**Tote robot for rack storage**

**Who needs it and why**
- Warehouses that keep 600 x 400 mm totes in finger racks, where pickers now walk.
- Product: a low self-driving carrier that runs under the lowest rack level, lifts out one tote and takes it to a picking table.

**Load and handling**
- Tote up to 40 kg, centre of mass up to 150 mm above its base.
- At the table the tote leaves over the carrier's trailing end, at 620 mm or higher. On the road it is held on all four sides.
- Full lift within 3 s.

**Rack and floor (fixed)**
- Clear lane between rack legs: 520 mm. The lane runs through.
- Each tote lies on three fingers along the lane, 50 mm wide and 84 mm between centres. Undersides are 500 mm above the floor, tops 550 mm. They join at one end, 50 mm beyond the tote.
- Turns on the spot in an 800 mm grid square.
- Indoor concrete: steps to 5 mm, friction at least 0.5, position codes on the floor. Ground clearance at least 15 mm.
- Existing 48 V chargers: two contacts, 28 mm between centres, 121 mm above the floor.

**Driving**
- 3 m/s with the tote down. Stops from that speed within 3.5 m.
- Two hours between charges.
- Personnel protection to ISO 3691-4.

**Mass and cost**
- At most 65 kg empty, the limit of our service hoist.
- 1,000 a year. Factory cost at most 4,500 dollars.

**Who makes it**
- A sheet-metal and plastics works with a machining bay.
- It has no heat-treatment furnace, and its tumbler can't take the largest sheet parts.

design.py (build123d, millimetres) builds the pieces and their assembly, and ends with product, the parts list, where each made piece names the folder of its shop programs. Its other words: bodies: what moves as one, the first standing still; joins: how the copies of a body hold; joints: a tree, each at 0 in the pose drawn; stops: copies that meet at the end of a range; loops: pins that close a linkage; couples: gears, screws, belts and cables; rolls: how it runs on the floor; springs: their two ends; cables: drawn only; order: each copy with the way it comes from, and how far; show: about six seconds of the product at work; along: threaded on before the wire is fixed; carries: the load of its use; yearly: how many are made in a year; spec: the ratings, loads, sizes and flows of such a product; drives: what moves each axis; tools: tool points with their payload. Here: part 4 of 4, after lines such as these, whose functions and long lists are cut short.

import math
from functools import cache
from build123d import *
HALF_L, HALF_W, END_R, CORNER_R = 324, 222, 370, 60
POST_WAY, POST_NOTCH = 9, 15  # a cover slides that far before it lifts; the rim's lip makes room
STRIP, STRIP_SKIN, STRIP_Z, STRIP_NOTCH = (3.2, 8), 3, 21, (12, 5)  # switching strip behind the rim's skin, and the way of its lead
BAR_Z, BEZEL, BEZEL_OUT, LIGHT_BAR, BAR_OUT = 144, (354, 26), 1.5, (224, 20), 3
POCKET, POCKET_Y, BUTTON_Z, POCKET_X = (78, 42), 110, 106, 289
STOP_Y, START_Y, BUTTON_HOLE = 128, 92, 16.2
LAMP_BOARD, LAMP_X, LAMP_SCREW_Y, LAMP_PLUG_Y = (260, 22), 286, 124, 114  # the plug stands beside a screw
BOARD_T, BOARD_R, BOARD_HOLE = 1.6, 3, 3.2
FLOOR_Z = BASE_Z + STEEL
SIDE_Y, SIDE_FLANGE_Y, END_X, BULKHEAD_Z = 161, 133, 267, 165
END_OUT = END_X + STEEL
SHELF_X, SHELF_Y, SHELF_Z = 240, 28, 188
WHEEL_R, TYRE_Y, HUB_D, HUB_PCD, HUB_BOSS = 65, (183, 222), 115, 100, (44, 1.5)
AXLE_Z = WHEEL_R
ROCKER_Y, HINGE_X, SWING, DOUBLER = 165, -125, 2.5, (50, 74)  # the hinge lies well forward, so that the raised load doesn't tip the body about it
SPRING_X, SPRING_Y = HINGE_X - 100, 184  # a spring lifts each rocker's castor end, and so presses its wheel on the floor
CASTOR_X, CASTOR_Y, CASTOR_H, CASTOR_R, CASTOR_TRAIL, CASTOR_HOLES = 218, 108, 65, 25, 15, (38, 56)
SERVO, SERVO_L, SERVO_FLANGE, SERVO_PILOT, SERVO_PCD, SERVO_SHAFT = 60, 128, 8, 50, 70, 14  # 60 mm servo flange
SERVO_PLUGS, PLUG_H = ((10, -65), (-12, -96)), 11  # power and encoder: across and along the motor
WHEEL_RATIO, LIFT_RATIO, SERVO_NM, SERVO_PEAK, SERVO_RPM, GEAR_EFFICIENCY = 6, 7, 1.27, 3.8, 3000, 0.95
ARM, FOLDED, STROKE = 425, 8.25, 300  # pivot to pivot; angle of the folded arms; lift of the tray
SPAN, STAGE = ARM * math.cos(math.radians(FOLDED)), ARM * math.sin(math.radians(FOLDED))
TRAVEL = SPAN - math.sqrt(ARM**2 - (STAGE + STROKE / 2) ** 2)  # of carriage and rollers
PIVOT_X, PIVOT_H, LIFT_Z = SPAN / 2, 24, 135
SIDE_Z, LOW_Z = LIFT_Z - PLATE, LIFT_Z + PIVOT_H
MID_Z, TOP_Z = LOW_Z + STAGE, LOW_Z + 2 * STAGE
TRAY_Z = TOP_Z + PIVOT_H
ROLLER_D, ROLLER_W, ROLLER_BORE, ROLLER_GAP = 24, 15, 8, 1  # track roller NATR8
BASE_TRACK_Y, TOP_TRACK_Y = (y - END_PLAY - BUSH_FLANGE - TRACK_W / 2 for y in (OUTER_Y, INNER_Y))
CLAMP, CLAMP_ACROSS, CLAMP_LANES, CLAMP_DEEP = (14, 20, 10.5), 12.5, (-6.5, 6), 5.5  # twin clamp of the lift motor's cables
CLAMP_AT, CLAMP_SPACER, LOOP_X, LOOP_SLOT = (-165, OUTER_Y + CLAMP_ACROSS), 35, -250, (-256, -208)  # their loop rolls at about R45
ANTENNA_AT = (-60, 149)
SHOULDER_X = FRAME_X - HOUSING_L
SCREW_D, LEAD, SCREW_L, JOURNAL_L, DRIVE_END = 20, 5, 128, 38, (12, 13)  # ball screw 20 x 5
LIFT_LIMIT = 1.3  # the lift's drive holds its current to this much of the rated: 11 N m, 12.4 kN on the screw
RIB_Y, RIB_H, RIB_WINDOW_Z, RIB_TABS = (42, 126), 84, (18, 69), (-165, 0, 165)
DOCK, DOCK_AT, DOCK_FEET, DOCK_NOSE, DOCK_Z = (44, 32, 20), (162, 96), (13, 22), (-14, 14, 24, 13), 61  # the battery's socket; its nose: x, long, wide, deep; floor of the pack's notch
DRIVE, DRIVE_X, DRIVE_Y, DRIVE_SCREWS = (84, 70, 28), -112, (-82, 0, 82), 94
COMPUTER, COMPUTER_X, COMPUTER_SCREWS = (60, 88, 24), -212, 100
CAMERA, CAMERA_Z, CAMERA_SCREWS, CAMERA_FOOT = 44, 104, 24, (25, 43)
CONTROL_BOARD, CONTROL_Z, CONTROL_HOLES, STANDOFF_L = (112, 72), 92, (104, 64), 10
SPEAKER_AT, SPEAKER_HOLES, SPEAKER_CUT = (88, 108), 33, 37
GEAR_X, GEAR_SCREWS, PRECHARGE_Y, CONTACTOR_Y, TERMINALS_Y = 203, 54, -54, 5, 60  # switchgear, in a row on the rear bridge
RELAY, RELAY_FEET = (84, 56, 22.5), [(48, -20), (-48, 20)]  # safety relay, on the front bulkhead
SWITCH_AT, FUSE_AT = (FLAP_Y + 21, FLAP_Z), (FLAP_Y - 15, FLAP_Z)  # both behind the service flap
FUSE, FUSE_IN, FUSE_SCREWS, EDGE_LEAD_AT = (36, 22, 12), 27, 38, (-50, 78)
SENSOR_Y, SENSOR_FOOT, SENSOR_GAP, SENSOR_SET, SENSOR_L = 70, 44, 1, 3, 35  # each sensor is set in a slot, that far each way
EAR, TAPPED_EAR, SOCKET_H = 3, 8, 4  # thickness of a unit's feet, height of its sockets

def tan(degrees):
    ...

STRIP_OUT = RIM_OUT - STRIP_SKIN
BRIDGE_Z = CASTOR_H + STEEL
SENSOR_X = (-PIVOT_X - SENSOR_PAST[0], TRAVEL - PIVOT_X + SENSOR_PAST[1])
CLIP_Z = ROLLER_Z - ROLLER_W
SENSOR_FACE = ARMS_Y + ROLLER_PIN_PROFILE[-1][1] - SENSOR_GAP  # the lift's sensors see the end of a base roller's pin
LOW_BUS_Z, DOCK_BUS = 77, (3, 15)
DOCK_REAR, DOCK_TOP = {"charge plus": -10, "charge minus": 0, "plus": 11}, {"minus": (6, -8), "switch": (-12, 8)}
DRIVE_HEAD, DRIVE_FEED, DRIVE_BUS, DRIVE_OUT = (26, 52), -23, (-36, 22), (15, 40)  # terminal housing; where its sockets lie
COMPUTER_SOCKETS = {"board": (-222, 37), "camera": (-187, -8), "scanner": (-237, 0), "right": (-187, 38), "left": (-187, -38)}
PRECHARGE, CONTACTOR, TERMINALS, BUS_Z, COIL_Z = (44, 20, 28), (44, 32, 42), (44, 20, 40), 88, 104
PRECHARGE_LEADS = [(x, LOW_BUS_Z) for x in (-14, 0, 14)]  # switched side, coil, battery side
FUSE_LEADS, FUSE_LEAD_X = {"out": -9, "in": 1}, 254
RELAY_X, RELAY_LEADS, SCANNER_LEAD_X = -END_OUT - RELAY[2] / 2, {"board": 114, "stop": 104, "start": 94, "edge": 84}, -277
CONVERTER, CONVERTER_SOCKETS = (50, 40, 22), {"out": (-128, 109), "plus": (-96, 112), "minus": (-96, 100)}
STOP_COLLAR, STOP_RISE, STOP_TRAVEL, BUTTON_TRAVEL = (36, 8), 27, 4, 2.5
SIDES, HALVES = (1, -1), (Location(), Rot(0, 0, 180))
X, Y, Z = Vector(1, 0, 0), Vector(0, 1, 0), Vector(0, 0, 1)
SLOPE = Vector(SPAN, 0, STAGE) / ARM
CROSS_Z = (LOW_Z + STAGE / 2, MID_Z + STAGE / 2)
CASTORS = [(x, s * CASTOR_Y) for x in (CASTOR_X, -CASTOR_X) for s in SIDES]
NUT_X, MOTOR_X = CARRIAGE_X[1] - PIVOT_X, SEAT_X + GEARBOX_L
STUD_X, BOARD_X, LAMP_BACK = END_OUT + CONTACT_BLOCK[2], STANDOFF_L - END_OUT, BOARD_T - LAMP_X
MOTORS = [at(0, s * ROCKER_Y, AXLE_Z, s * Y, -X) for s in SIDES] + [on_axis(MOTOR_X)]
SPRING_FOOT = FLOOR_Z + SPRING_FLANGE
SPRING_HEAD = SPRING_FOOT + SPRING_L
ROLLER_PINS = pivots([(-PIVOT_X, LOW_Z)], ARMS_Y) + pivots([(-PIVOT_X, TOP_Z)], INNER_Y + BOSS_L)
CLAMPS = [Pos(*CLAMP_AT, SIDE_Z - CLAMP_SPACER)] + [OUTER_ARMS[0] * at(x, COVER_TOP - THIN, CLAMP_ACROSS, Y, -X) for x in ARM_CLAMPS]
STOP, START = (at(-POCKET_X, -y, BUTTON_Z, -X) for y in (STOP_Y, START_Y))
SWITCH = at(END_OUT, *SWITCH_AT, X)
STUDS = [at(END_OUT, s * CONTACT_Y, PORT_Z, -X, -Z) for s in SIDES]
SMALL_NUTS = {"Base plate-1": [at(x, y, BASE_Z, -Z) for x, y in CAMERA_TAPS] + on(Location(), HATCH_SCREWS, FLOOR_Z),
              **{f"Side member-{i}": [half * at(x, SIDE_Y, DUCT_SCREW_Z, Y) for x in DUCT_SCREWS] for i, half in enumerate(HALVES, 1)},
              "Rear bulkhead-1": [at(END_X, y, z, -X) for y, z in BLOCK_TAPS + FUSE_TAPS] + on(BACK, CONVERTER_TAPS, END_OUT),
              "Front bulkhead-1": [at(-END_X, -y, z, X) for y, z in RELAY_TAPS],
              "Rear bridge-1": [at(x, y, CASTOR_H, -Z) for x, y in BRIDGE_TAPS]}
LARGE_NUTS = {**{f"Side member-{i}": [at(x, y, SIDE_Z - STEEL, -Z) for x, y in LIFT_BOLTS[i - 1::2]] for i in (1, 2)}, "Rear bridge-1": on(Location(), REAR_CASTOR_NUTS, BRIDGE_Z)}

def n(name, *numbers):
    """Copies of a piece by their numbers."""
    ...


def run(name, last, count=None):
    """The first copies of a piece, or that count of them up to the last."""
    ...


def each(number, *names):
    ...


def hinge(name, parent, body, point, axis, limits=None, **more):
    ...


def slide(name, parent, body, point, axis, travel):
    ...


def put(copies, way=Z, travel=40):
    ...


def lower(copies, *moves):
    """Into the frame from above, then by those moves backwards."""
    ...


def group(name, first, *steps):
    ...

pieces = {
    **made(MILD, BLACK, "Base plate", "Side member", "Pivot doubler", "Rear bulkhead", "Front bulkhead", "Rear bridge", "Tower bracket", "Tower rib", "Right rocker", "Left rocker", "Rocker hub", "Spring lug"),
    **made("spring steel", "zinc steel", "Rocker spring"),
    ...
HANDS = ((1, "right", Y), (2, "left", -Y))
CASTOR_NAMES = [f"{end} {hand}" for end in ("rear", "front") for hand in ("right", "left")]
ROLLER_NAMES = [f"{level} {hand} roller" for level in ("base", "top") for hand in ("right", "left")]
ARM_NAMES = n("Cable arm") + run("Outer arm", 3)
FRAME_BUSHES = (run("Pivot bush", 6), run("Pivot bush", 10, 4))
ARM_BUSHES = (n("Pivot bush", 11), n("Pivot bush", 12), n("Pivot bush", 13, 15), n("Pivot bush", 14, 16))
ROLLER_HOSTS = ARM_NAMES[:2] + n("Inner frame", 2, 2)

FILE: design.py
RIBS = run("Outer rib", 2) + run("Centre rib", 2)


def outer_pair(level):
    """What moves with the lower (1) or upper (2) outer arms."""
    two = (2 * level - 1, 2 * level)
    return ([ARM_NAMES[i - 1] for i in two] + [bush for i in two for bush in ARM_BUSHES[i - 1]] + n("Tie bar", level) + run("Tie bar screw", 4 * level, 4)
            + [copy for i in two for copy in each(i, "Centre pin", "Pin flag", "Flag screw", "Tie bar dowel")])


def numbered(name, hosts):
    """Each nut's copy, its sheet and the way that it is pressed in from."""
    seats = [(host, Plane(place).z_dir) for host, places in hosts.items() for place in places]
    return [(f"{name}-{i}", *seat) for i, seat in enumerate(seats, 1)]


CLINCHED = (numbered("Small clinch nut", SMALL_NUTS) + numbered("Large clinch nut", LARGE_NUTS)
            + [(copy, "Base plate-1", -Z) for copy in run("Rim standoff", 8)] + [(copy, "Front bulkhead-1", -X) for copy in run("Standoff", 4)])


def clinching(sheet):
    return [put(copy, way, 15) for copy, host, way in CLINCHED if host == sheet]


def roller_seats(*numbers):
    return [copy for i in numbers for copy in each(i, "Roller pin", "Roller inner ring", "Circlip")]


def middle_seats(*numbers):
    return [copy for i in numbers for copy in each(i, "Pin liner", "Middle pin", "Middle pin screw")]


bodies = {"frame": n("Base plate")}
for i, hand, out in HANDS:
    bodies[f"{hand} rocker"] = (n(f"{hand.title()} rocker") + each(i, "Rocker hub", "Servo case", "Hub reducer housing") + n("Rocker bush", i, i + 2)
                                + run("Wheel motor screw", 4 * i, 4) + n("Castor plate", i + 2) + run("Castor screw", 4 * i + 8, 4)
                                + each(i, "Spring lug", "Preload screw", "Preload lock nut") + n("Spring seat", i + 2))
    bodies[f"{hand} wheel"] = each(i, "Hub reducer output", "Wheel hub", "Tyre", "Wheel centre screw") + run("Wheel screw", 6 * i, 6)
    bodies[f"{hand} rotor"] = each(i, "Servo shaft", "Hub reducer input")
for i, name in enumerate(CASTOR_NAMES, 1):
    bodies[f"{name} fork"], bodies[f"{name} castor"] = n("Castor fork", i), n("Castor wheels", i)
bodies.update({
    "lower inner": n("Inner frame", 1) + FRAME_BUSHES[0] + run("Cross web screw", 4),
    "lower outer": outer_pair(1) + roller_seats(1, 2) + n("Cable cover") + run("Cable cover screw", 5) + n("Cable clamp", 2, 3) + run("Arm clamp screw", 2),
    "lift drive": each(1, "Drive frame", "Gearbox case", "Bearing housing", "Bearing cap", "End buffer", "Thrust bearing outer ring") + n("Servo case", 3) + run("Lift motor screw", 4)
    + run("Housing screw", 4) + run("Guide rod", 2) + middle_seats(1, 2) + run("Pin set screw", 2),
    "spindle": each(1, "Ball screw", "Thrust bearing inner ring", "Lock nut", "Coupling", "Coupling spider", "Coupling hub", "Gearbox output") + run("Coupling set screw", 2),
    "lift rotor": n("Servo shaft", 3) + n("Gearbox input"),
    "carriage": each(1, "Carriage", "Ball nut") + run("Ball nut screw", 4) + run("Ball bush", 2) + run("Ball bush screw", 8) + middle_seats(3, 4),
    "upper inner": n("Inner frame", 2) + FRAME_BUSHES[1] + roller_seats(3, 4) + run("Cross web screw", 8, 4),
    "upper outer": outer_pair(2),
    "tray": n("Tray") + RIBS + run("Tray screw", 12) + run("Deck dowel", 16, 8) + run("Lift rest", 8, 4) + run("Rubber buffer", 8, 4) + n("End shaft", 2) + run("Shaft plug", 2)
    + [copy for i in (3, 4) for copy in each(i, "Pivot block", "Track", "Shaft set screw")],
    **{name: n("Roller outer ring", i) for i, name in enumerate(ROLLER_NAMES, 1)},
    "stop button": n("Stop button head"), "start button": n("Start button cap"), "main switch": n("Main switch cap"),
})

RISE = math.degrees(math.asin((STAGE + STROKE / 2) / ARM)) - FOLDED
TURNS = 360 * TRAVEL / LEAD
joints, couples, drives = [], [], []
for i, hand, out in HANDS:
    axle = (0, out.Y * TYRE_Y[0], AXLE_Z)
    joints += [hinge(f"{hand} rocker", "frame", f"{hand} rocker", (HINGE_X, out.Y * ROCKER_Y, AXLE_Z), Y, (-SWING, SWING), holds_by="load"),
               hinge(f"{hand} wheel", f"{hand} rocker", f"{hand} wheel", axle, -Y), hinge(f"{hand} rotor", f"{hand} rocker", f"{hand} rotor", axle, -Y)]
    couples.append({"follows": f"{hand} rotor", "drive": f"{hand} wheel", "ratio": -WHEEL_RATIO, "between": each(i, "Hub reducer input", "Hub reducer output"), "unit": True})
for name, (x, y) in zip(CASTOR_NAMES, CASTORS):
    joints += [hinge(f"{name} swivel", "frame" if x > 0 else f"{name.split()[1]} rocker", f"{name} fork", (x, y, CASTOR_H), Z),
               hinge(f"{name} castor", f"{name} fork", f"{name} castor", (x + CASTOR_TRAIL, y, CASTOR_R), -Y)]

joints += [
    hinge("base pivot", "frame", "lower inner", (PIVOT_X, 0, LOW_Z), Y, (0, RISE)),
    hinge("lower cross", "lower inner", "lower outer", (0, 0, CROSS_Z[0]), -Y, (0, 2 * RISE)),
    hinge("drive pivot", "lower outer", "lift drive", (PIVOT_X, 0, MID_Z), Y, (0, RISE)),
    hinge("lift", "lift drive", "spindle", (SHOULDER_X, 0, MID_Z), -X, (0, TURNS)),
    hinge("lift rotor", "lift drive", "lift rotor", (MOTOR_X, 0, MID_Z), -X),
    slide("carriage", "lift drive", "carriage", (NUT_X, 0, MID_Z), X, TRAVEL),
    hinge("middle pivot", "lift drive", "upper inner", (PIVOT_X, 0, MID_Z), Y, (0, RISE)),
    hinge("upper cross", "upper inner", "upper outer", (0, 0, CROSS_Z[1]), -Y, (0, 2 * RISE)),
    hinge("top pivot", "upper outer", "tray", (PIVOT_X, 0, TOP_Z), Y, (0, RISE)),
    *[hinge(name, "lower outer" if i < 2 else "upper inner", name, (place * Pos(0, 0, CLIP_Z + ROLLER_W / 2)).position, Y) for i, (name, place) in enumerate(zip(ROLLER_NAMES, ROLLER_PINS))],
    slide("stop button", "frame", "stop button", STOP.position, X, STOP_TRAVEL),
    slide("start button", "frame", "start button", START.position, X, BUTTON_TRAVEL),
    slide("main switch", "frame", "main switch", SWITCH.position, -X, BUTTON_TRAVEL),
]
couples += [{"follows": "lift rotor", "drive": "lift", "ratio": LIFT_RATIO, "between": each(1, "Gearbox input", "Gearbox output"), "unit": True},
            {"follows": "carriage", "drive": "lift", "ratio": LEAD / 360, "between": each(1, "Ball nut", "Ball screw"), "unit": True}]
for i, (joint, ratio, peak) in enumerate((("right wheel", WHEEL_RATIO, SERVO_PEAK), ("left wheel", WHEEL_RATIO, SERVO_PEAK), ("lift", LIFT_RATIO, LIFT_LIMIT * SERVO_NM)), 1):
    drives.append({"joint": joint, "by": each(i, "Servo case", "Servo shaft"), "rated": round(SERVO_NM * ratio * GEAR_EFFICIENCY, 1),
                   "peak": round(peak * ratio * GEAR_EFFICIENCY, 1), "speed": round(6 * SERVO_RPM / ratio), "brake": True})

joins = [
    *[[copy, "Base plate-1", "weld"] for copy in run("Side member", 2) + each(1, "Rear bulkhead", "Front bulkhead", "Rear bridge")],
    *[[member, wall, "weld"] for member in run("Side member", 2) for wall in each(1, "Rear bulkhead", "Front bulkhead", "Rear bridge")],
    *[[a, b, "weld"] for a, b in (each(1, "Rear bridge", "Rear bulkhead"), each(1, "Tower bracket", "Rear bulkhead"))],
    *[[rib, copy, "weld"] for rib in run("Tower rib", 2) for copy in each(1, "Rear bulkhead", "Base plate", "Tower bracket")],
    *[[f"Pivot doubler-{i}", copy, "weld"] for i in (1, 2) for copy in (f"Side member-{i}", "Base plate-1")],
    *[[copy, host, "press"] for copy, host, way in CLINCHED],  # clinched: the sheet flows into an undercut of the shank, which is drawn plain
    *[[copy, "Rear deck-1" if i < 4 else "Front deck-1", "press"] for i, copy in enumerate(run("Deck insert", 8))],  # knurled, and melted in
    ["Light bar-1", "Fascia-1", "glue"], ["Service flap-1", "Rear panel-1", "snap"], ["End buffer-1", "Bearing cap-1", "glue"],
    *[[*each(i, "Switching strip", "Rim"), "glue"] for i in (1, 2)],
    *[[copy, "Lift base-1" if i < 8 else "Tray-1", "press"] for i, copy in enumerate(run("Deck dowel", 16))],
    *[[copy, f"Tie bar-{i // 2 + 1}", "press"] for i, copy in enumerate(run("Tie bar dowel", 4))],
    *[[copy, "Drive frame-1" if i < 2 else "Carriage-1", "press"] for i, copy in enumerate(run("Pin liner", 4))],
    *[[copy, "End shaft-2", "press"] for copy in run("Shaft plug", 2)],
    *[[copy, f"{hand.title()} rocker-1", "weld"] for i, hand, out in HANDS for copy in each(i, "Rocker hub", "Spring lug")],
    *[[copy, f"Rocker hub-{i % 2 + 1}", "press"] for i, copy in enumerate(run("Rocker bush", 4))],
    *[[*each(i, "Tyre", "Wheel hub"), "overmould"] for i in (1, 2)],
    *[[bush, host, "press"] for host, bushes in zip(run("Inner frame", 2) + ARM_NAMES, FRAME_BUSHES + ARM_BUSHES) for bush in bushes],
    *[[f"Roller pin-{i}", host, "press"] for i, host in enumerate(ROLLER_HOSTS, 1)],
    *[[*each(i, "Circlip", "Roller pin"), "snap"] for i in range(1, 5)],
    *[[*each(i, "Pin flag", "Centre pin"), "weld"] for i in range(1, 5)],  # in the chamfer of the stub, dressed flush
    *[[copy, "Tray-1", "weld"] for copy in RIBS],
    *[[copy, "Tower tube-1", "weld"] for copy in each(1, "Tower foot", "Tower cap") + run("Tower stop", 2)],
]

order = [
    {"put": n("Base plate")}, *clinching("Base plate-1"),
    *[step for sheet in n("Rear bridge") + run("Side member", 2) + each(1, "Rear bulkhead", "Front bulkhead") for step in (group(sheet.lower(), sheet, *clinching(sheet)), put(f"@{sheet.lower()}", Z, 170))],
    *[lower(f"Pivot doubler-{i}", -30 * out) for i, hand, out in HANDS], lower(run("Tower rib", 2), 4 * X), put("Tower bracket-1", Z, 120),
    *[step for i in (1, 2) for step in (group(f"rim {i}", f"Rim-{i}", put(f"Switching strip-{i}", -Z, 20)), put(f"@rim {i}", Z, 190))],
    put(run("Rim washer", 8), Z, 190), put(run("Rim screw", 8), Z, 190),
    put(each(1, "Speaker", "Safety relay"), -X, 80), put(run("Board screw", 8, 4) + run("Unit screw", 14, 2), -X, 70),
    group("fascia", "Fascia-1", put("Light bar-1", X, 80), put("Lamp board-1", X), put(run("Lamp board screw", 2), X),
          put(each(1, "Stop button body", "Stop button head"), -X, 60), put("Stop button nut-1", X), put("Stop button contacts-1", X),
          put(each(1, "Start button body", "Start button cap"), -X, 70), put("Start button nut-1", X)),
    put("@fascia", -X, 90), lower(n("Panel screw", 5, 7), 30 * X, 40 * Y), lower(n("Panel screw", 6, 8), 30 * X, -40 * Y),
    group("charging block", "Charging block-1", put(run("Charging contact", 2), X), put(n("Contact nut", 1, 2), -X)),
    put("@charging block", X, 80), put(run("Charging block screw", 2), X, 70), lower(run("Ring terminal", 2), -45 * X), lower(n("Contact nut", 3, 4), -45 * X),
    put(each(1, "Main switch body", "Main switch cap"), X, 90), lower("Main switch nut-1", -40 * X, -40 * Y), put("Fuse-1", X, 80), put(run("Unit screw", 12, 2), X, 60),
    put("Rear panel-1", X, 70), lower(n("Panel screw", 1, 3), -45 * X, -40 * Y), lower(n("Panel screw", 2, 4), -45 * X, 40 * Y), put("Service flap-1", X, 30),
]
for i, hand, out in HANDS:
    order += [
        lower(f"Cable tray-{i}", -40 * out), lower(run("Cable tray screw", 2 * i, 2), -40 * out),
        group(f"{hand} rocker", f"{hand.title()} rocker-1", put(f"Rocker hub-{i}", out), put(f"Spring lug-{i}"), put(f"Rocker bush-{i}", out), put(f"Rocker bush-{i + 2}", -out, 110),
              put(each(i, "Hub reducer housing", "Hub reducer input", "Hub reducer output"), out), put(each(i, "Servo case", "Servo shaft"), -out, 130),
              put(run("Wheel motor screw", 4 * i, 4), -out, 150), put(f"Rocker pin-{i}", out, 70)),
        put(f"@{hand} rocker", out, 200), put(f"Rocker bolt-{i}", out, 100), lower(f"Rocker washer-{i}", -40 * out), lower(f"Rocker nut-{i}", -40 * out),
        group(f"{hand} wheel", f"Wheel hub-{i}", {"put": n("Tyre", i), "in_place": "poured"}),  # injected round the primed hub
        put(f"@{hand} wheel", out, 60), put(run("Wheel screw", 6 * i, 6) + n("Wheel centre screw", i), out, 60),
    ]
order += [
    *[put(each(i, "Castor plate", "Castor fork", "Castor wheels"), -Z, 80) for i in range(1, 5)], put(run("Castor screw", 16), -Z, 80),
    lower("Converter-1", -45 * X, 25 * Y), lower(run("Unit screw", 10, 2), -45 * X, 25 * Y), lower("Control board-1", 40 * X), lower(run("Board screw", 4), 40 * X),
    put(run("Servo drive", 3) + each(1, "Precharge unit", "Contactor", "Terminal block", "Battery socket"), Z, 190),
    lower("Computer-1", 5 * X), put(run("Unit screw", 8), Z, 190), put(run("Underside screw", 8), -Z),
    group("camera", "Camera bracket-1", put("Floor camera-1", -X, 60), put(run("Camera screw", 2))),
    put("@camera", Z, 190), put(run("Bracket screw", 2), Z, 190),
    # The springs go in slack. Before the covers go on, each screw, greased at its tip, is run down until its wheel has gained 60 N on the scales, and locked.
    *[lower(copy, 6 * Z, 60 * out) for i, hand, out in HANDS for copy in each(i, "Spring seat", "Rocker spring") + n("Spring seat", i + 2)],
    *[step for i in (1, 2) for step in (group(f"preload screw {i}", f"Preload screw-{i}", put(f"Preload lock nut-{i}", -Z, 60)), put(f"@preload screw {i}", Z, 100))],
    group("gear motor", each(1, "Gearbox case", "Gearbox input", "Gearbox output"), put(each(3, "Servo case", "Servo shaft"), X), put(run("Lift motor screw", 4), X, 150),
          put("Coupling-1", -X), put("Coupling set screw-2"), put("Coupling spider-1", -X)),
    group("cap", "Bearing cap-1", put("End buffer-1", -X)),
    group("spindle", each(1, "Ball screw", "Ball nut"), put("@cap", X, 80), put(each(1, "Thrust bearing inner ring", "Thrust bearing outer ring"), X, 70), put("Lock nut-1", X),
          put("Coupling hub-1", X), put("Coupling set screw-1")),
    group("carriage", "Carriage-1", put("Pin liner-3", Y), put("Pin liner-4", -Y), put(run("Ball bush", 2), X), put(run("Ball bush screw", 8), X)),
    group("lift drive", "Drive frame-1", put("Pin liner-1", Y), put("Pin liner-2", -Y), put("@gear motor", X, 270), put("Bearing housing-1", -X), put("@spindle", -X, 90),
          put(run("Housing screw", 4), -X, 250), put(run("Guide rod", 2), -X, 220), put(run("Pin set screw", 2)), put("@carriage", -X, 70), put(run("Ball nut screw", 4), -X, 110)),
    *[group(name, f"Inner frame-{i}", *[put(bush, way * out, 30) for bush, way, out in zip(FRAME_BUSHES[i - 1], ways, (Y, -Y) * 3)],
            put(run("Cross web screw", 4 * i - 2, 2), Y), put(run("Cross web screw", 4 * i, 2), -Y))
      for i, name, ways in ((1, "lower frame", (1, 1, 1, 1, -1, -1)), (2, "upper frame", (1, 1, -1, -1)))],
    *[group(f"tie bar {i}", f"Tie bar-{i}", put(f"Tie bar dowel-{2 * i - 1}", Y), put(f"Tie bar dowel-{2 * i}", -Y)) for i in (1, 2)],
    group("cable cover", "Cable cover-1", put(n("Cable clamp", 2, 3), SLOPE, 420), put(run("Arm clamp screw", 2), Y.cross(-SLOPE))),
    *[group(f"centre pin {i}", f"Centre pin-{i}", put(f"Pin flag-{i}", out)) for i, out in enumerate((Y, -Y) * 2, 1)],
]


def roller_steps(i, out):
    return [put(f"Roller pin-{i}", out, 60), put(each(i, "Roller inner ring", "Roller outer ring"), -out, 25), put(f"Circlip-{i}", -out, 15)]


def arm_steps(i, out):
    return [put(f"@arm {i}", out, 60), put(f"@centre pin {i}", out, 60), put(f"Flag screw-{i}", out)]


def stage_steps(i):
    """The outer arms and the tie bar go onto the inner frame of the lower (1) or upper (2) stage."""
    return [put(f"End shaft-{i}", Y, 300), put(run("Shaft set screw", 2 * i, 2), X), *arm_steps(2 * i - 1, Y), put(f"@tie bar {i}", -Y, 290), put(run("Tie bar screw", 4 * i - 2, 2), Y, 60),
            *arm_steps(2 * i, -Y), put(run("Tie bar screw", 4 * i, 2), -Y, 60)]


def deck_steps(i, screws, way):
    """Tracks and blocks go onto their dowels in the lift base (1) or the tray (2), and are screwed down with the rests."""
    return [put(run("Deck dowel", 8 * i, 8), way), put(run("Track", 2 * i, 2) + run("Pivot block", 2 * i, 2) + run("Lift rest", 4 * i, 4), way),
            put(run(screws, 12), -way, 150), put(run("Rubber buffer", 4 * i, 4), way)]


order += [
    *[group(f"arm {i}", ARM_NAMES[i - 1], put(ARM_BUSHES[i - 1], -out), *(roller_steps(i, out) if i < 3 else [])) for i, out in enumerate((Y, -Y) * 2, 1)],
    group("lift", "Lift base-1", *deck_steps(1, "Base screw", Z), put(n("Well cover") + run("Sensor bracket", 2), Z, 70),
          put(run("Well cover screw", 6) + run("Sensor bracket screw", 4) + n("Cable clamp screw"), Z, 70), put("Clamp spacer-1", -Z, 60), put("Cable clamp-1", -Z),
          put(run("Sensor nut", 4), Z, 50), put(run("Lift sensor", 2), -Y, 40),
          put("@lower frame", Z, 80), *stage_steps(1), put("@cable cover", Y, 60), put(run("Cable cover screw", 5), Y)),
    put("@lift", Z, 140), *[put(f"{name}-{i}", out, 100) for i, hand, out in HANDS for name in ("Guard washer", "Wheel guard")], put(run("Antenna", 2), Z, 120), put(run("Lift bolt", 6), Z, 120),
    put("@lift drive", Z, 100),  # onto its four rests
    put("Scanner-1", Z, 130), put(run("Scanner screw", 2), Z, 130),
    group("tower", "Tower foot-1", put("Tower tube-1"), put("Tower cap-1"), put(run("Tower stop", 2), Z, 200)),
    put("@tower", Z, 120), put(run("Tower screw", 4), Z, 250),
    group("upper stage", "Tray-1", put(RIBS, Z, 150), *deck_steps(2, "Tray screw", -Z), put("@upper frame", -Z, 100), *roller_steps(3, Y), *roller_steps(4, -Y), *stage_steps(2),
          put("Shaft plug-1", Y), put("Shaft plug-2", -Y)),
    put("@upper stage", Z, 260),  # its rests lay it on the drive, with the middle pivots in line
    *[put(n(name, i, i + 2), out, 110) for i, hand, out in HANDS for name in ("Middle pin", "Middle pin screw")],
    group("battery", "Battery hatch-1", put("Battery-1"), put(run("Hatch screw", 4), -Z)), put("@battery", -Z, 130), put(run("Hatch screw", 8, 4), -Z),
    *[group(f"{end} cover", f"{end.title()} deck-1", put(run("Deck insert", last, 4), -Z), put(f"{end.title()} shell-1", -Z, 60), put(run("Cover post", last, 4), -Z, 180))
      for end, last in (("rear", 4), ("front", 8))],
    # Both covers come off with the lift folded and the robot on its wheels.
    {"put": ["@front cover"], "path": [[0, 0, 10], [-340, 0, 0]]}, {"put": ["@rear cover"], "path": [[POST_WAY, 0, 0], [0, 0, 12], [340, 0, 0]]}, put(run("Post screw", 8), -Z),
]


def cable(d, finish, *way):
    """A cable from corner to corner, each rounded to 3.5 diameters or what its legs allow; a name among the corners is the body that carries those after it."""
    body, bends = "frame", []
    for item in way:
        if isinstance(item, str):
            body = item
        else:
            bends.append((body, Vector(item)))
    legs = [b - a for (_, a), (_, b) in zip(bends, bends[1:])]
    turns = [0] + [tan(u.get_angle(v) / 2) for u, v in zip(legs, legs[1:])] + [0]
    room = [(leg.length - 0.2) / max(a + b, 0.01) for leg, a, b in zip(legs, turns, turns[1:])]
    through = [(*bends[0], legs[0])]
    for i, (body, corner) in enumerate(bends[1:-1]):
        back = turns[i + 1] * min(3.5 * d, room[i], room[i + 1])
        through += [(body, corner - legs[i].normalized() * back, legs[i]), (body, corner + legs[i + 1].normalized() * back, legs[i + 1])][: 2 if back > 0.1 else 1]
    through.append((*bends[-1], legs[-1]))
    return {"d": d, "finish": f"{finish} rubber", "through": [[body, list(point), list(leg.normalized())] for body, point, leg in through]}


# Where the cables end and run
HEADER_H, HEADER_ROWS = 7, (119, 68)
HEADERS = {name: (y, z) for z, row in zip(HEADER_ROWS, ({"safety": -33, "lamp": -11, "up": 9, "down": 23, "speaker": 40},
                                                        {"supply": -41, "coil": -24, "battery": -6, "drives": 15, "computer": 37})) for name, y in row.items()}
PLUG_X, CONVERTER_X, STUD_LEAD = BOARD_X + BOARD_T + HEADER_H, END_X - CONVERTER[2] - SOCKET_H, (22, 0, 8.2)
FEED_X, BUS_X, OUT_X = DRIVE_X + DRIVE_FEED, DRIVE_X + DRIVE_BUS[0], DRIVE_X + DRIVE_HEAD[0] - DRIVE[0] / 2 + SOCKET_H
HEAD_Z, OUT_Z, COMPUTER_Z = FLOOR_Z + DRIVE_HEAD[1] + SOCKET_H, FLOOR_Z + DRIVE_OUT[1], FLOOR_Z + COMPUTER[2] + SOCKET_H
LANES, POWER_Z, AERIAL_Z, TAB_L = (138, 145, 152), 110, 116, 33
SIGNAL_LANES, SIGNAL_Z = {"battery": (-137, -193), "coil": (-142, -199), "supply": (-147, -205), "edge": (-152, -211)}, 109  # y along the side, x across the front
RELAY_WAY_Y, FUSE_LEAD_Z, FUSE_LOW_Z = -65, FUSE_AT[1] - FUSE[1] / 2, 85
EDGE_LEAD = ((HALF_L + STRIP_OUT - STRIP[0], STRIP_Z + STRIP[1] - 1.5), (300, 41))


def header(name, x):
    return (x, *HEADERS[name]), (PLUG_X, *HEADERS[name])


def dock_rear(name, x, z=LOW_BUS_Z):
    return (DOCK_AT[0] + DOCK[0] / 2 + SOCKET_H, DOCK_AT[1] + DOCK_REAR[name], LOW_BUS_Z), (x, DOCK_AT[1] + DOCK_REAR[name], z)


def dock_top(name, z):
    return [(DOCK_AT[0] + DOCK_TOP[name][0], DOCK_AT[1] + DOCK_TOP[name][1], h) for h in (BRIDGE_Z + DOCK[2] + SOCKET_H, z)]


def gear(y, size, way):
    return y + way * (size[1] / 2 + SOCKET_H)


def computer_plug(name, z):
    return (*COMPUTER_SOCKETS[name], z), (*COMPUTER_SOCKETS[name], COMPUTER_Z)


def signal_lane(name, start):
    y, x = SIGNAL_LANES[name]
    return (start, y, SIGNAL_Z), (x, y, SIGNAL_Z), *([(x, HEADERS[name][0], SIGNAL_Z), *header(name, x)] if name in HEADERS else relay_plug(name, x))


def relay_plug(name, x):
    """Through the bulkhead's window to the safety relay's side."""
    return [(u, y, RELAY_LEADS[name]) for u, y in ((x, RELAY_WAY_Y), (RELAY_X - 1, RELAY_WAY_Y), (RELAY_X - 1, -RELAY[0] / 2 - SOCKET_H))]


def charge_lead(name, finish, stud, z):
    lug = (stud * Pos(*STUD_LEAD)).position
    return cable(4, finish, *dock_rear(name, lug.X, z), (lug.X, lug.Y, z), lug)


def motor_plug(motor, kind, out=0):
    return (MOTORS[motor] * Pos((SERVO + PLUG_H) / 2, SERVO_PLUGS[kind][0], SERVO_PLUGS[kind][1] - 9 - out)).position


def wheel_cable(motor, kind):
    y, bend = DRIVE_Y[::-2][motor] + SIDES[kind] * DRIVE_OUT[0], motor_plug(motor, kind, 21)
    return cable(6 - kind, ("orange", "green")[kind], f"{HANDS[motor][1]} rocker", motor_plug(motor, kind), bend, (bend.X - 28, bend.Y, max(bend.Z, 58)), "frame", (OUT_X + 20, y, OUT_Z), (OUT_X, y, OUT_Z))


def lift_cable(kind):
    """From a clamp under the lift base in a wide loop to a clamp on the lower arm's foot, up under the cover to a third, and across the drive to the motor."""
    d, x, y, end = 6 - kind, -84 + 10 * kind, SIDES[kind] * DRIVE_OUT[0], motor_plug(2, kind)
    grip, foot, head, turn = ((CLAMPS[i] * Pos(along, CLAMP_LANES[kind], up)).position
                              for i, along, up in ((0, -40, -CLAMP_DEEP), (2, -20, -CLAMP_DEEP), (1, 28, -CLAMP_DEEP), (1, 67 + 9 * kind, CLAMP_DEEP)))
    fixed = cable(d, "black", (OUT_X, y, OUT_Z), (x, y, OUT_Z), (x, SIDES[kind] * 4 + 60, grip.Z), (x, grip.Y, grip.Z), grip)
    moving = cable(d, "black", "lower outer", foot, head, turn, "lift drive", (turn.X, end.Y, end.Z), end)
    return {**fixed, "through": fixed["through"] + [["frame", [LOOP_X, grip.Y, SIDE_Z], list(Z)]] + moving["through"]}


# Electrics.
# 48 V rail: battery, 12 Ah, 40 A -> blind-mate socket -> 40 A fuse behind the service flap -> contactor -> terminal block, with a 20 A breaker for each -> three servo drives
#   (10 A, 30 A peak; 2 x 1.5 mm2); the return runs from the block to the socket (6 mm2). The main switch works the battery's enable input, and so makes the whole robot dead.
#   The precharge unit lies across the contactor: 47 ohm charge the drives' 3 mF at 1.1 A, and the board closes the contactor after 0.7 s, once the drives report the voltage.
#   The two charging contacts reach the battery's own switched charge inlet (15 A), which is dead away from the charger.
# 24 V rail: the fuse's 5 A tap -> converter (3 A) -> control board, which feeds the computer, the safety relay, both coils, the lamp, the speaker's amplifier (2.5 W), the lift sensors
#   and the drives' logic and brakes (60 W in all). The computer passes 24 V on to the floor camera and the scanner, in their data cables.
# Each servo has a power cable (three phases, earth and the 24 V brake, which its drive switches) and an encoder cable to its drive; the drives hang on one cable with CAN and both enable lines.
# Safety relay: it watches the stop button's two contacts (pulsed, so that a cross short shows), the scanner's two field outputs and the switching strip in each rim.
#   When one opens, the drives brake at 2 m/s2 into the battery; at most 2 s later the relay opens both safe-torque-off lines and the coils' supply, and the brakes close on standing wheels.
#   After the button or a strip it starts again only by the start button, and only if the contactor's mirror contact shows it open. Astern, where only the strip guards it, it creeps at 0.1 m/s.
# The lift sensors go through the control board straight to the lift drive, the upper one to its limit input and the lower one to its home input.
#   Speaker, lamp board and the battery's CAN line have a header each; the antennas go to the computer.
# Lift: it travels lying on its rests. Lifting 40 kg off them puts 7.3 kN on the screw and takes 7.0 of the 8.4 N m rated. Going up, the encoder ends the stroke, the upper sensor backs it up,
#   and past that the nut meets its buffer. Going down, the drive creeps from the lower sensor on, until its torque shows that the tray lies on its rests.
cables = [
    cable(5, "red", *dock_rear("plus", FUSE_LEAD_X), (FUSE_LEAD_X, FUSE_AT[0] + FUSE_LEADS["in"], FUSE_LEAD_Z)),
    cable(5, "red", *[(FUSE_LEAD_X, FUSE_AT[0] + FUSE_LEADS["out"], z) for z in (FUSE_LEAD_Z, FUSE_LOW_Z)], (FUSE_LEAD_X, -32, FUSE_LOW_Z),
          *[(GEAR_X, y, BUS_Z) for y in (-32, gear(CONTACTOR_Y, CONTACTOR, -1))]),
    *[cable(2.5, finish, *[(GEAR_X + x, y, z) for y in (gear(PRECHARGE_Y, PRECHARGE, 1), gear(CONTACTOR_Y, CONTACTOR, -1))]) for finish, (x, z) in zip(("red", "grey", "red"), PRECHARGE_LEADS)],
    cable(5, "red", (GEAR_X, gear(CONTACTOR_Y, CONTACTOR, 1), BUS_Z), (GEAR_X, gear(TERMINALS_Y, TERMINALS, -1), BUS_Z)),
    cable(5, "black", *dock_top("minus", 122), (DOCK_AT[0] + DOCK_TOP["minus"][0], 28, 122), *[(GEAR_X - 14, y, 100) for y in (28, gear(TERMINALS_Y, TERMINALS, -1))]),
    charge_lead("charge plus", "red", STUDS[0], LOW_BUS_Z + 1), charge_lead("charge minus", "black", STUDS[1], LOW_BUS_Z - 5),
    cable(2.5, "red", *[(x, *FUSE_AT) for x in (END_OUT - FUSE_IN - SOCKET_H, 229)], *[(x, *CONVERTER_SOCKETS["plus"]) for x in (229, CONVERTER_X)]),
    cable(2.5, "black", *[(x, *CONVERTER_SOCKETS["minus"]) for x in (CONVERTER_X, 233)], (233, 36, 100), *[(GEAR_X + 14, y, 100) for y in (36, gear(TERMINALS_Y, TERMINALS, -1))]),
    cable(3, "grey", *dock_top("switch", 120), (223, DOCK_AT[1] + DOCK_TOP["switch"][1], 120), *[(x, *SWITCH_AT) for x in (223, END_OUT - TAB_L)]),
    cable(4, "grey", *[(x, *CONVERTER_SOCKETS["out"]) for x in (CONVERTER_X, 226)], *signal_lane("supply", 207)),
    cable(4, "grey", *[(GEAR_X, y, COIL_Z) for y in (gear(CONTACTOR_Y, CONTACTOR, -1), -60)], *signal_lane("coil", GEAR_X)),
    cable(4, "violet", *[(DOCK_AT[0] + DOCK_BUS[0], y, BRIDGE_Z + DOCK_BUS[1]) for y in (DOCK_AT[1] - DOCK[1] / 2 - SOCKET_H, 50)], *signal_lane("battery", DOCK_AT[0] + DOCK_BUS[0])),
    *[cable(6, "black", *[(GEAR_X + 14 * (i - 1), v, 100) for v in (gear(TERMINALS_Y, TERMINALS, 1), 90)], (GEAR_X + 14 * (i - 1), lane, POWER_Z), (FEED_X - 7 * i, lane, POWER_Z),
            *([(FEED_X - 7 * i, y + 70, POWER_Z)] if i else []), (FEED_X, y, POWER_Z), (FEED_X, y, HEAD_Z)) for i, (lane, y) in enumerate(zip(LANES, DRIVE_Y[::-1]))],
    *[wheel_cable(motor, kind) for motor in (0, 1) for kind in (0, 1)], lift_cable(0), lift_cable(1),
    cable(4, "violet", *[(BUS_X, DRIVE_Y[2] + DRIVE_BUS[1], z) for z in (HEAD_Z, 100)], (-207, DRIVE_Y[2] + DRIVE_BUS[1], 100), (-207, HEADERS["drives"][0], 100), *header("drives", -207)),
    *[cable(4, "violet", *[(BUS_X, s * DRIVE_BUS[1], z) for z in (HEAD_Z, 98)], *[(BUS_X, s * (DRIVE_Y[2] - DRIVE_BUS[1]), z) for z in (98, HEAD_Z)]) for s in SIDES],
    cable(4, "grey", (PLUG_X, *HEADERS["computer"]), *computer_plug("board", HEADER_ROWS[1])),
    cable(4, "blue", (-CAMERA / 2 - SOCKET_H, COMPUTER_SOCKETS["camera"][1], CAMERA_Z - 12), *computer_plug("camera", CAMERA_Z - 12)),
    cable(4, "blue", *[(-SHELF_X - 10, 0, z) for z in (SHELF_Z, 170)], *computer_plug("scanner", 140)),
    *[cable(2, "black", *[(ANTENNA_AT[0], out.Y * ANTENNA_AT[1], z) for z in (LIFT_Z - 9, AERIAL_Z)], (COMPUTER_SOCKETS[hand][0], out.Y * ANTENNA_AT[1], AERIAL_Z), *computer_plug(hand, AERIAL_Z))
      for i, hand, out in HANDS],
    cable(4, "yellow", *[(x, -STOP_Y, BUTTON_Z) for x in (TAB_L - 5 - POCKET_X, -222)], *relay_plug("stop", -222)),
    cable(3, "grey", *[(x, -START_Y, BUTTON_Z) for x in (TAB_L - POCKET_X, -240)], *relay_plug("start", -240)),
    cable(4.5, "yellow", *header("safety", -228)[::-1], *relay_plug("board", -228)),
    cable(3, "yellow", *[(SCANNER_LEAD_X, 0, z) for z in (SHELF_Z, CONTROL_Z + RELAY[1] / 2 + SOCKET_H)]),
    cable(2, "yellow", *[(-x, 0, z) for x, z in EDGE_LEAD], *[(RELAY_X, 0, z) for z in (EDGE_LEAD[1][1], CONTROL_Z - RELAY[1] / 2 - SOCKET_H)]),
    cable(2, "yellow", *[(x, 0, z) for x, z in EDGE_LEAD], *[(x, *EDGE_LEAD_AT) for x in (284, 244)], (244, SIGNAL_LANES["edge"][0], EDGE_LEAD_AT[1]), *signal_lane("edge", 190)),
    *[cable(1.6, finish, *[(x, -LAMP_PLUG_Y, BAR_Z + s) for x in (LAMP_BACK + HEADER_H, -250)], (-250, -60, BAR_Z + s),
            *[(x, HEADERS["lamp"][0] + s, z) for x, z in ((-238, BAR_Z + s), (-238, HEADER_ROWS[0]), (PLUG_X, HEADER_ROWS[0]))]) for finish, s in (("red", -2.5), ("grey", 0), ("green", 2.5))],
    cable(3, "grey", *[(x, *SPEAKER_AT) for x in (18 - END_OUT, -230)], *header("speaker", -230)),
    *[cable(3, "grey", (x, SENSOR_FACE - SENSOR_L, LOW_Z), (x, HEADERS[name][0], LOW_Z), (-240, HEADERS[name][0], LOW_Z), *header(name, -240)) for name, x in zip(("down", "up"), SENSOR_X)],
]

product = {
    "name": "Tote-carrying lifting AGV",
    "yearly": 1000,
    "pieces": pieces,
    "bodies": bodies,
    "joins": joins,
    "joints": joints,
    "stops": [{"joint": f"{hand} rocker", "at": angle, "between": [f"{hand.title()} rocker-1", f"Side member-{i}"]} for i, hand, out in HANDS for angle in (-SWING, SWING)],
    "springs": [{"copy": f"Rocker spring-{i}", "from": ["frame", [SPRING_X, out.Y * SPRING_Y, SPRING_FOOT]], "to": [f"{hand} rocker", [SPRING_X, out.Y * SPRING_Y, SPRING_HEAD]]} for i, hand, out in HANDS],
    "loops": [*[{"between": ["carriage", body], "at": [-PIVOT_X, 0, MID_Z], "axis": list(Y)} for body in ("lower inner", "upper outer")],
              *[{"between": pair, "type": "slot", "at": [-PIVOT_X, y, z], "axis": list(Y), "along": list(X)}
                for pair, y, z in ((["frame", "base right roller"], BASE_TRACK_Y, LOW_Z), (["tray", "top right roller"], TOP_TRACK_Y, TOP_Z))]],
    "couples": couples,
    "drives": drives,
    "tools": [{"on": "Tray-1", "at": [0, 0, TRAY_Z + RIB_H], "payload_kg": 40}],
    "rolls": {"along": list(-X), "wheels": [[f"{hand} wheel", f"Tyre-{i}"] for i, hand, out in HANDS] + [[f"{name} castor", f"Castor wheels-{i}"] for i, name in enumerate(CASTOR_NAMES, 1)]},
    "cables": cables,
    "order": order,
    "show": [{"light": True, "seconds": 0.2}, {"move": {"roll": 300}, "seconds": 1.1}, {"move": {"lift": TURNS}, "seconds": 2.2}, {"move": {"roll": 0}, "seconds": 1.1}, {"move": {"lift": 0}, "seconds": 2.2}],
    "carries": [{"on": RIBS, "newtons": 400}],
    "spec": {"grams": 50000, "volts": 48, "watts": 1200},
}
